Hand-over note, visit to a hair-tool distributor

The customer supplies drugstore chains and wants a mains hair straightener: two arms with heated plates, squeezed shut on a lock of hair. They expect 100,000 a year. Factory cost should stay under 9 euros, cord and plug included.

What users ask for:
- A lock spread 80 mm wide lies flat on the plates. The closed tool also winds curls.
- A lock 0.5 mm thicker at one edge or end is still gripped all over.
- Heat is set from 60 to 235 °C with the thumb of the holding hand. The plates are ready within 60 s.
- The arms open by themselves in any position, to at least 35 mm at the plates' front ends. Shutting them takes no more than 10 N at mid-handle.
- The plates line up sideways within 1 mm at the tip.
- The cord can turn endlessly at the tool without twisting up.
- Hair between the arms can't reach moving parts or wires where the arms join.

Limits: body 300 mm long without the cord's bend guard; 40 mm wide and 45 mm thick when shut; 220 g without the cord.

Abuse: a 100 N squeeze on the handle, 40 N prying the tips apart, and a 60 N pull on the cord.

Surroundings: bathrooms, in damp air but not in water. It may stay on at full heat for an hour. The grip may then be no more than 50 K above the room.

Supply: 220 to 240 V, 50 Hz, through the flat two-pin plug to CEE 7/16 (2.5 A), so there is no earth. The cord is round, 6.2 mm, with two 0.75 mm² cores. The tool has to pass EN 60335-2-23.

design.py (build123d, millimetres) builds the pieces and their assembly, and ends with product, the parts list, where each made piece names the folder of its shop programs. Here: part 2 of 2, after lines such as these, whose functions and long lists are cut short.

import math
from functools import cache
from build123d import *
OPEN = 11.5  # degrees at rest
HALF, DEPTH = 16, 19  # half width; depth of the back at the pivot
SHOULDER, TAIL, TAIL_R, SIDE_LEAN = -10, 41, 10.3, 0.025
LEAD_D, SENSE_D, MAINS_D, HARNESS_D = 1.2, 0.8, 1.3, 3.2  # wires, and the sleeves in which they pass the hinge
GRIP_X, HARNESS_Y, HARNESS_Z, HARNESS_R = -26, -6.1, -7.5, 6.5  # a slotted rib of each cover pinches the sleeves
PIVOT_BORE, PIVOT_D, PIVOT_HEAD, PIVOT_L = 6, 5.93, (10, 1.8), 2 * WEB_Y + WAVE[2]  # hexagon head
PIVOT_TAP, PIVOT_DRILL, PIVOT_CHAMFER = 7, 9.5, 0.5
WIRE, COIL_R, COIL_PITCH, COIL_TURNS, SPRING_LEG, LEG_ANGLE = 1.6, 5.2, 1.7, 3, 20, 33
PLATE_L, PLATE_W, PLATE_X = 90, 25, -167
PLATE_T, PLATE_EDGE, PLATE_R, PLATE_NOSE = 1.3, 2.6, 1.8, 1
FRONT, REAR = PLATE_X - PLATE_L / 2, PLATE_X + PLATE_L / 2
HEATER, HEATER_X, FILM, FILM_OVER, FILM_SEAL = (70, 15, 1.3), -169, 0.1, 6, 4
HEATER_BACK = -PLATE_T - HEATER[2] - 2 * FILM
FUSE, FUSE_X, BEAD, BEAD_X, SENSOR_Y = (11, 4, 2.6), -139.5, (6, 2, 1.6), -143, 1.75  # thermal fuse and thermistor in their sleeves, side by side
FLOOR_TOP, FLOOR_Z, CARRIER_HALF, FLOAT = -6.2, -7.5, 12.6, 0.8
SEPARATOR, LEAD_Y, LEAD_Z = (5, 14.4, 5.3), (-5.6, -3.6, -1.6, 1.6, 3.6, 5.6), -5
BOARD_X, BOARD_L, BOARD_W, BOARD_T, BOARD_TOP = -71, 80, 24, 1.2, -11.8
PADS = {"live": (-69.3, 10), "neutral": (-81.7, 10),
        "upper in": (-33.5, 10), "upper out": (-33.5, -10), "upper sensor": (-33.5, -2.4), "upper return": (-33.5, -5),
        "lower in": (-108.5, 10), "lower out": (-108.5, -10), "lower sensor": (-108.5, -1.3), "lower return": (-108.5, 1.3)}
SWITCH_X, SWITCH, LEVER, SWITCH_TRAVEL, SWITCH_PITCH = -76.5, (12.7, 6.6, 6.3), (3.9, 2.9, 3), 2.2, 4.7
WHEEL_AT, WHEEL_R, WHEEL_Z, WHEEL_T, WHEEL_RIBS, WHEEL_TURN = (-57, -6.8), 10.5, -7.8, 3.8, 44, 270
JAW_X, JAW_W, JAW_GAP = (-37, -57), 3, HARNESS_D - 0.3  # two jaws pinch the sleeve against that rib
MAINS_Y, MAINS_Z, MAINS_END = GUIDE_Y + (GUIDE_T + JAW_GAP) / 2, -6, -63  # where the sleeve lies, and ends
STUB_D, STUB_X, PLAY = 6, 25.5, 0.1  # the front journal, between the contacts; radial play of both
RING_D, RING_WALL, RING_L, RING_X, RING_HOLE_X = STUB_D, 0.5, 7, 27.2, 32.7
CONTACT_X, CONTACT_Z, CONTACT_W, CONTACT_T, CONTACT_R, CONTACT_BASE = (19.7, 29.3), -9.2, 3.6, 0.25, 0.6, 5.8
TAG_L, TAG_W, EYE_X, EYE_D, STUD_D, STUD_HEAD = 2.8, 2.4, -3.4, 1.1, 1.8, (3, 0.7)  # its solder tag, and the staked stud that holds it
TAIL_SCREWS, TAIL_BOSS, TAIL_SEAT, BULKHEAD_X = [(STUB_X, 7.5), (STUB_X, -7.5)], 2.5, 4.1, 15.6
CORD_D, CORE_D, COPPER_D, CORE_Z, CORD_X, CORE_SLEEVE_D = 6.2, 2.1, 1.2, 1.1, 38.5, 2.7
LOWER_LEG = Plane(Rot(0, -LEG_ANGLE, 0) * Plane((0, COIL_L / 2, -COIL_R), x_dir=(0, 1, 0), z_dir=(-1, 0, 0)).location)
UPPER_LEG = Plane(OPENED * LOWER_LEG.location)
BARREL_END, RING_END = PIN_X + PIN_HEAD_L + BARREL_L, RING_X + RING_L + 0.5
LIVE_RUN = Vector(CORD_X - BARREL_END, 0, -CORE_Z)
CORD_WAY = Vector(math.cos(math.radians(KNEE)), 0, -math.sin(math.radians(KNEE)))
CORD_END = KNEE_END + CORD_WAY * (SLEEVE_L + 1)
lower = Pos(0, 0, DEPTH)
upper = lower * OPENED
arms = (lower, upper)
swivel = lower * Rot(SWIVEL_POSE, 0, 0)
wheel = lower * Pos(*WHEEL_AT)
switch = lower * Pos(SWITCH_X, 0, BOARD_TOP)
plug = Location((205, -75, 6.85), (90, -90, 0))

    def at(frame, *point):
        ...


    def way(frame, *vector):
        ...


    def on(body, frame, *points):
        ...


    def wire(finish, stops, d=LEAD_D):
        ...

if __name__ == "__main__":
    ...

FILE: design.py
    def to_pad(name):
        return on("frame", lower, (*PADS[name], BOARD_TOP + 2), (*PADS[name], BOARD_TOP - 0.5))

    def from_plate(body, arm, k):
        """Lead k of a module, through the separator: the heater's two outside, the thermistor's two and the fuse's two between them."""
        y, end, z = LEAD_Y[k], HEATER_X + HEATER[0] / 2, -PLATE_T - FILM - HEATER[2] / 2
        start = ([(end, y, z), (end + FILM_OVER, y, z)] if k in (0, 5) else
                 [(BEAD_X + BEAD[0] / 2, -SENSOR_Y + (k - 1.5) * SENSE_D, HEATER_BACK - BEAD[2] / 2), (end, y, LEAD_Z + 0.5)] if k < 3 else
                 [(FUSE_X + FUSE[0] / 2, SENSOR_Y + (k - 3.5) * 2, HEATER_BACK - FUSE[2] / 2)])
        return on(body, arm, *start, (REAR, y, LEAD_Z + 0.8), (REAR + 3, y, LEAD_Z - 0.4))

    def harness(dy=0, dr=0):
        """From grip to grip, in a slack loop round the holder's hub."""
        y, z, r = HARNESS_Y + dy, HARNESS_Z - dr, HARNESS_R + dr
        return (on("upper arm", upper, (GRIP_X - 3, -y, z), (GRIP_X, -y, z), (-11, -y, z - 2.5), (0, -y, -r - 1))
                + on("frame", lower, (0.8 * r, y, 0.7 * r), (r, y, 0), (0.7 * r, y, -0.7 * r), (0, y, -r), (-11, y, z), (GRIP_X, y, z), (GRIP_X - 2, y, z)))

    def mains(dz=0):
        """From the tail's bulkhead to the lower cover's grip, under the harness; then across the board's rear end, and forward behind the guide rib."""
        low = HARNESS_Z - HARNESS_D
        to_grip = [(x, HARNESS_Y, z) for x, z in ((BULKHEAD_X + 1, CONTACT_Z), (0, low), (GRIP_X, low), (GRIP_X - 2, low))]
        crossing = [(GRIP_X - 4, -3.5, low + 1), (GRIP_X - 5.5, 2, HARNESS_Z), (JAW_X[0] + 3, MAINS_Y - 0.5, MAINS_Z)]
        guided = [(x, MAINS_Y, MAINS_Z) for x in (*JAW_X, MAINS_END)]
        return on("frame", lower, *[(x, y, z + dz) for x, y, z in to_grip + crossing + guided])

    def from_contact(k):
        """Out of the contact's tag, and forward outside its leg."""
        x = CONTACT_X[k] - EYE_X
        return on("frame", lower, (x, 0, CONTACT_Z), (x, -2.5, CONTACT_Z + 2), (CONTACT_X[k], -5, CONTACT_Z + 1.8))

    leads = [("out", LEAD_D, (0, LEAD_D / 2)), ("sensor", SENSE_D, (-SENSE_D, 0)), ("return", SENSE_D, (SENSE_D, 0)), ("in", LEAD_D, (0, -LEAD_D / 2))]  # pad, size, place in the sleeve
    over_mains = {"in": on("frame", lower, (GRIP_X - 2.2, -3, MAINS_Z), (GRIP_X - 2.5, 6, MAINS_Z))}  # this lead crosses the mains sleeve

    def made(folder, material, finish, **more):
        return {"folder": folder, "material": material, "finish": finish, **more}

    def bought(name, material, finish, grams):
        return {"bought": name, "material": material, "finish": finish, "grams": grams}

    product = {
        "name": "Hair straightener",
        "yearly": 100000,
        "pieces": {
            "Lower shell": made("lower_shell", "PA6-GF30 V0", "#29272d plastic", set=True),
            "Upper shell": made("upper_shell", "PA6-GF30 V0", "#29272d plastic"),
            "Tail cover": made("tail_cover", "PA6-GF30 V0", "#29272d plastic"),
            "Lower cover": made("lower_cover", "PPS-GF40", "black plastic"),
            "Upper cover": made("upper_cover", "PPS-GF40", "black plastic"),
            "Hinge cap": made("hinge_cap", "PC V0", "black plastic"),
            "Pivot barrel": made("pivot_barrel", "brass C360", "brass", threads=[{"male": False, "d": 3, "pitch": 0.5, "from": [0, 0, PIVOT_L], "to": [0, 0, PIVOT_L - PIVOT_TAP]}]),
            "Opening spring": made("opening_spring", "stainless spring steel 301", "stainless steel", flexible=True),  # stress relieved at 300 C after coiling
            "Spring holder": made("spring_holder", "PA6-GF30 V0", "black plastic"),
            "Plate": made("plate", "aluminium 6063-T6", "aluminium"),
            "Carrier": made("carrier", "PPS-GF40", "black plastic"),
            "Heater clip": made("heater_clip", "stainless spring steel 301", "stainless steel", flexible=True),
            "Wire separator": made("wire_separator", "silicone", "white rubber"),
            "Cushion": made("cushion", "silicone", "white rubber"),
            "Circuit board": made("circuit_board", "FR4", "green plastic"),
            "Switch cap": made("switch_cap", "PC V0", "black plastic"),
            "Thumbwheel": made("thumbwheel", "PC V0", "black plastic"),
            "Swivel contact": made("swivel_contact", "phosphor bronze", "silver", flexible=True),
            "Swivel rotor": made("swivel_rotor", "PBT-GF30 V0", "black plastic"),
            "Slip ring": made("slip_ring", "brass C260", "silver"),
            "Centre pin": made("centre_pin", "brass C260", "silver"),
            "Cord sleeve": made("cord_sleeve", "TPE", "#29272d plastic"),
            "Heater": bought("ceramic heater 70 x 15 x 1.3, 230 V, tungsten track 160 ohm cold and 280 ohm at 235 C, 165 W on every second cycle", "alumina ceramic", "white plastic", 5),
            "Heater wrap": bought("heat-conducting polyimide film, 0.46 W/mK, four turns of 0.025, 4 kV each", "polyimide", "#c98a1e plastic", 0.3),  # its coat of thermal paste is left out
            "Thermal fuse": bought("thermal fuse 260 C, holds 245 C, 250 V 3 A, double sleeved", "polyimide", "#c98a1e plastic", 0.3),
            "Thermistor": bought("NTC thermistor 100k B3950 1%, 1.2 glass bead, 300 C, double sleeved, lag 2 s", "polyimide", "#c98a1e plastic", 0.04),
            "Switch body": bought("slide switch SPDT 250 V 3 A, insulating case 12.7 x 6.6 x 6.3, 2.2 mm travel", "nylon", "black plastic", 0.8),
            "Switch lever": bought("slide switch SPDT 250 V 3 A, insulating case 12.7 x 6.6 x 6.3, 2.2 mm travel", "nylon", "black plastic", 0.2),
            "Potentiometer body": bought("flat potentiometer 10k linear, 270 deg, 11 x 10 x 2.2, D hole 4", "PPS", "black plastic", 0.4),
            "Potentiometer rotor": bought("flat potentiometer 10k linear, 270 deg, 11 x 10 x 2.2, D hole 4", "PPS", "white plastic", 0.1),
            "LED": bought("red LED lamp, 3 mm, low current, leads cropped after soldering", "epoxy", "red", 0.1),
            "Cord": bought("mains cord 2 x 0.75 mm2, round, end of 2 m", "pvc", "black plastic", 3),
            "Core sleeve": bought("PTFE sleeving 2.1 x 2.7, 10 long", "PTFE", "white plastic", 0.05),
            "Cord ferrule": bought("brass crimp ring for 6.2 mm cord, 3 long", "brass", "brass", 0.35),

            "Mains plug": bought("moulded two-pin mains plug CEE 7/16, 2.5 A, with 2 m of cord", "pvc", "black plastic", 124),  # one bought cord set with the cord, drawn as its two ends
            "Pivot screw": {"bought": "ISO7045 M3x6"},
            "Wave washer": bought("wave spring washer 6.2 x 10 x 0.15, 0.85 high, 30 N at 0.5", "spring steel", "blackened steel", 0.06),  # drawn as a ring of its working height
            "Pivot washer": bought("large or penny washer ISO7093 M3, 9 x 0.8, zinc steel", "zinc steel", "zinc steel", 0.35),
            **{name: {"bought": "TAPPING 2.2x6.5", "finish": "blackened steel"} for name in ("Cover screw", "Board screw", "Tail screw")},
        },

        "bodies": {
            "frame": ["Lower shell-1"],
            "upper arm": ["Upper shell-1", "Upper cover-1", "Hinge cap-1", "Hinge cap-2", "Pivot barrel-1", "Wave washer-1", "Pivot washer-1", "Pivot screw-1", "Cushion-3", "Cushion-4", "Cover screw-4", "Cover screw-5", "Cover screw-6"],
            **{f"{arm} plate": [f"{part}-{n}" for part in ("Plate", "Carrier", "Heater", "Heater wrap", "Heater clip", "Wire separator", "Thermal fuse", "Thermistor")] for n, arm in ((1, "lower"), (2, "upper"))},
            "slider": ["Switch lever-1", "Switch cap-1"],
            "wheel": ["Thumbwheel-1", "Potentiometer rotor-1"],
            "cord": ["Swivel rotor-1", "Slip ring-1", "Centre pin-1", "Cord-1", "Core sleeve-1", "Cord ferrule-1", "Cord sleeve-1"],
        },
        "joins": [
            *[[f"Hinge cap-{n}", "Upper shell-1", "snap"] for n in (1, 2)],
            *[[f"Carrier-{n}", f"Plate-{n}", "snap"] for n in (1, 2)],
            *[["Lower shell-1", f"Swivel contact-{n}", "stake"] for n in (1, 2)],
            *[[part, "Circuit board-1", "solder"] for part in ("Switch body-1", "Potentiometer body-1", "LED-1")],
            *[[part, "Cord-1", join] for part, join in (("Cord ferrule-1", "crimp"), ("Centre pin-1", "crimp"), ("Slip ring-1", "solder"))],
            *[["Swivel rotor-1", insert, "overmould"] for insert in ("Slip ring-1", "Centre pin-1", "Core sleeve-1", "Cord ferrule-1", "Cord-1")],
            *[["Cord sleeve-1", insert, "overmould"] for insert in ("Swivel rotor-1", "Cord-1")],
        ],
        "joints": [
            {"name": "squeeze", "type": "hinge", "on": "frame", "moves": "upper arm", "at": at(lower, 0, 0, 0), "axis": [0, -1, 0], "range": [0, OPEN]},
            {"name": "lower float", "type": "slide", "on": "frame", "moves": "lower plate", "at": at(lower, PLATE_X, 0, 0), "axis": [0, 0, -1], "range": [0, FLOAT]},
            {"name": "upper float", "type": "slide", "on": "upper arm", "moves": "upper plate", "at": at(upper, PLATE_X, 0, 0), "axis": way(upper, 0, 0, -1), "range": [0, FLOAT]},
            {"name": "switch", "type": "slide", "on": "frame", "moves": "slider", "at": at(switch, 0, 0, SWITCH[2]), "axis": [-1, 0, 0], "range": [0, SWITCH_TRAVEL], "holds_by": ["Switch lever-1", "Switch body-1"]},
            {"name": "heat", "type": "hinge", "on": "frame", "moves": "wheel", "at": at(wheel, 0, 0, WHEEL_Z), "axis": [0, 0, 1], "range": [-WHEEL_TURN / 2, WHEEL_TURN / 2], "holds_by": ["Potentiometer rotor-1", "Potentiometer body-1"]},
            {"name": "swivel", "type": "hinge", "on": "frame", "moves": "cord", "at": at(lower, TAIL, 0, 0), "axis": [1, 0, 0], "holds_by": "load", "lifted": True},  # the hanging cord turns it
        ],
        "stops": [
            {"joint": "squeeze", "at": 0, "between": ["Upper shell-1", "Lower shell-1"]},
            {"joint": "squeeze", "at": OPEN, "between": ["Plate-2", "Plate-1"]},
            *[{"joint": f"{arm.lower()} float", "at": end, "between": [f"Carrier-{n}", f"{arm} {stop}-1"]} for n, arm in ((1, "Lower"), (2, "Upper")) for end, stop in ((0, "cover"), (FLOAT, "shell"))],
            *[{"joint": "heat", "at": end * WHEEL_TURN / 2, "between": ["Thumbwheel-1", "Lower cover-1"]} for end in (-1, 1)],
        ],
        "springs": [{"copy": "Opening spring-1", "from": ["frame", at(lower * LOWER_LEG.location, 0, 0, SPRING_LEG)], "to": ["upper arm", at(lower * UPPER_LEG.location, 0, 0, SPRING_LEG)]}],
        "bends": [*[[f"Cushion-{n}", f"Carrier-{(n + 1) // 2}"] for n in (1, 2, 3, 4)], ["Swivel contact-1", "Centre pin-1"], ["Swivel contact-2", "Slip ring-1"]],
        "cables": [  # class II: two cores and no earth
            wire("black plastic", on("cord", swivel, CORD_END, CORD_END + CORD_WAY * 3) + on("frame", Pos(), (92, -22, CORD_D / 2), (112, -50, CORD_D / 2)) + on("frame", plug, (0, 0, 72), (0, 0, 52)), CORD_D),
            wire("brown plastic", on("cord", swivel, (CORD_X, 0, -CORE_Z), (BARREL_END, 0, 0)), COPPER_D),
            wire("blue plastic", on("cord", swivel, (CORD_X, 0, CORE_Z), (RING_HOLE_X + 1, 0, CORE_Z), (RING_HOLE_X, 0, RING_D / 2 - RING_WALL)), COPPER_D),
            wire("brown PTFE", from_contact(0) + mains(MAINS_D / 2) + to_pad("live"), MAINS_D),
            wire("blue PTFE", from_contact(1) + on("frame", lower, (STUB_X, -3.6, CONTACT_Z + 1), (CONTACT_X[0], -5.2, CONTACT_Z - 0.5)) + mains(-MAINS_D / 2)
                 + on("frame", lower, (SWITCH_X, 7.5, HARNESS_Z)) + to_pad("neutral"), MAINS_D),
            *[wire("white PTFE", from_plate(body, arm, 5) + on(body, arm, (REAR + 6, LEAD_Y[4] + 1, -8)) + from_plate(body, arm, 4)[::-1])  # each fuse is spliced into its heater's lead, by a sleeved crimp
              for body, arm in (("lower plate", lower), ("upper plate", upper))],
            *[wire("white PTFE", from_plate("lower plate", lower, k) + on("frame", lower, (-112, LEAD_Y[k], -7)) + to_pad(f"lower {name}"), d) for k, (name, d, _) in enumerate(leads)],
            *[wire("white PTFE", from_plate("upper plate", upper, k) + on("upper arm", upper, (-108, LEAD_Y[k], -7), (-45, LEAD_Y[k], HARNESS_Z)) + harness(*place) + over_mains.get(name, []) + to_pad(f"upper {name}"), d)
              for k, (name, d, place) in enumerate(leads)],
            *[wire("black silicone sleeve", way_through, HARNESS_D) for way_through in (harness(), mains())],  # the second insulation
        ],
        "order": [
            *[{"group": f"heater {n}", "steps": [{"put": [f"Heater-{n}"]}, {"put": [f"Heater wrap-{n}"], "from": way(arm, -1, 0, 0), "travel": 80}]} for n, arm in enumerate(arms, 1)],
            *[{"group": f"module {n}", "steps": [
                {"put": [f"Plate-{n}"]},
                {"put": [f"@heater {n}"], "from": way(arm, 1, 0, 0), "travel": 95},
                {"put": [f"Heater clip-{n}"], "from": way(arm, -1, 0, 0), "travel": 80},
                {"put": [f"Thermal fuse-{n}", f"Thermistor-{n}"], "from": way(arm, 1, 0, 0), "travel": 30},
                {"put": [f"Wire separator-{n}"], "from": way(arm, 1, 0, 0), "travel": 15},
                {"put": [f"Carrier-{n}"], "from": way(arm, -1, 0, 0), "travel": 100}]} for n, arm in enumerate(arms, 1)],
            # All ten leads, from both modules and both contacts, are sleeved and soldered to the loose board. Each cover's grip takes its sleeves before its arm is shut.
            # The mains sleeve is pressed in between the guide rib and its jaws, in sight, before the board is laid on its bosses.
            {"group": "controls", "steps": [
                {"put": ["Circuit board-1"]},
                *[{"put": parts, "from": [0, 0, 1], "travel": 15} for parts in (["Potentiometer body-1", "Potentiometer rotor-1"], ["Switch body-1", "Switch lever-1"], ["LED-1"], ["Switch cap-1"], ["Thumbwheel-1"])]]},
            {"group": "lower inside", "steps": [
                {"put": ["Lower cover-1"]},
                *[{"put": parts, "from": [0, 0, -1], "travel": 20} for parts in (["@module 1"], ["@controls"], ["Board screw-1", "Board screw-2"])]]},
            {"group": "upper inside", "steps": [{"put": ["Upper cover-1"]}, {"put": ["@module 2"], "from": way(upper, 0, 0, -1), "travel": 20}]},
            {"group": "upper arm", "steps": [
                {"put": ["Upper shell-1"]},
                {"put": ["Cushion-3", "Cushion-4"], "from": way(upper, 0, 0, 1), "travel": 15},
                {"put": ["@upper inside"], "path": [way(upper, -2, 0, 0), way(upper, 0, 0, 35)]},
                {"put": ["Cover screw-4", "Cover screw-5", "Cover screw-6"], "from": way(upper, 0, 0, 1), "travel": 15}]},
            {"group": "swivel", "steps": [
                {"put": ["Cord-1"]},
                {"put": ["Core sleeve-1"], "from": way(swivel, *-LIVE_RUN.normalized()), "travel": 15},
                *[{"put": [part], "from": [-1, 0, 0], "travel": 25} for part in ("Cord ferrule-1", "Slip ring-1", "Centre pin-1")],
                *[{"put": [part], "from": [side, 0, 0], "travel": 50} for part, side in (("Swivel rotor-1", -1), ("Cord sleeve-1", 1))]]},  # both are moulded in place
            {"group": "spring", "steps": [{"put": ["Spring holder-1"]}, {"put": ["Opening spring-1"], "from": [0, 1, 0], "travel": 15}]},
            {"put": ["Lower shell-1"]},
            {"put": ["Cushion-1", "Cushion-2"], "from": [0, 0, 1], "travel": 15},
            {"put": ["@lower inside"], "path": [[-2, 0, 0], [0, 0, 30]]},
            *[{"put": parts, "from": [0, 0, 1], "travel": 35} for parts in (["Cover screw-1", "Cover screw-2", "Cover screw-3"], ["Swivel contact-1", "Swivel contact-2"])],
            {"put": ["@swivel"], "from": [1, 0, 0], "travel": 30},
            *[{"put": parts, "from": [0, 0, 1], "travel": 35} for parts in (["Tail cover-1"], ["Tail screw-1", "Tail screw-2"], ["@spring"])],
            {"put": ["@upper arm"], "from": [-0.17, 0, 1], "travel": 45},
            {"put": ["Pivot barrel-1"], "from": [0, -1, 0], "travel": 35},
            *[{"put": [part], "from": [0, 1, 0], "travel": 15} for part in ("Wave washer-1", "Pivot washer-1", "Pivot screw-1", "Hinge cap-2")],
            {"put": ["Hinge cap-1"], "from": [0, -1, 0], "travel": 15},
            {"put": ["Mains plug-1"], "from": [0, 0, 1], "travel": 20},  # it comes on the cord
        ],
        "show": [
            {"move": {"switch": SWITCH_TRAVEL}, "seconds": 0.6},
            {"light": True, "seconds": 0.4},
            {"move": {"heat": 120}, "seconds": 1},
            {"move": {"squeeze": OPEN}, "seconds": 1},
            {"move": {"lower float": FLOAT / 2, "upper float": FLOAT / 2, "swivel": -90}, "seconds": 1},
            {"move": {"lower float": 0, "upper float": 0, "swivel": 0}, "seconds": 1},
            {"move": {"squeeze": 0}, "seconds": 1},
        ],
        "stands": False,
        "spec": {"volts": 230, "watts": 330, "hot": {f"{part}-{n}": 235 for part in ("Heater", "Heater wrap") for n in (1, 2)},
                 "loads": [{"on": "Upper shell-1", "newtons": 100, "way": way(upper, 0, 0, 1), "at": at(upper, BOARD_X, 0, 0.5 - DEPTH)},  # a hard squeeze on the handle
                           {"joint": "squeeze", "newtons": 40},  # the tips pried apart
                           {"on": "Cord-1", "newtons": 60, "way": [1, 0, 0]}, {"on": "Cord sleeve-1", "newtons": 60, "way": [1, 0, 0]}, {"on": "Cord sleeve-1", "newtons": 30, "way": [0, 0, -1]}]},
    }
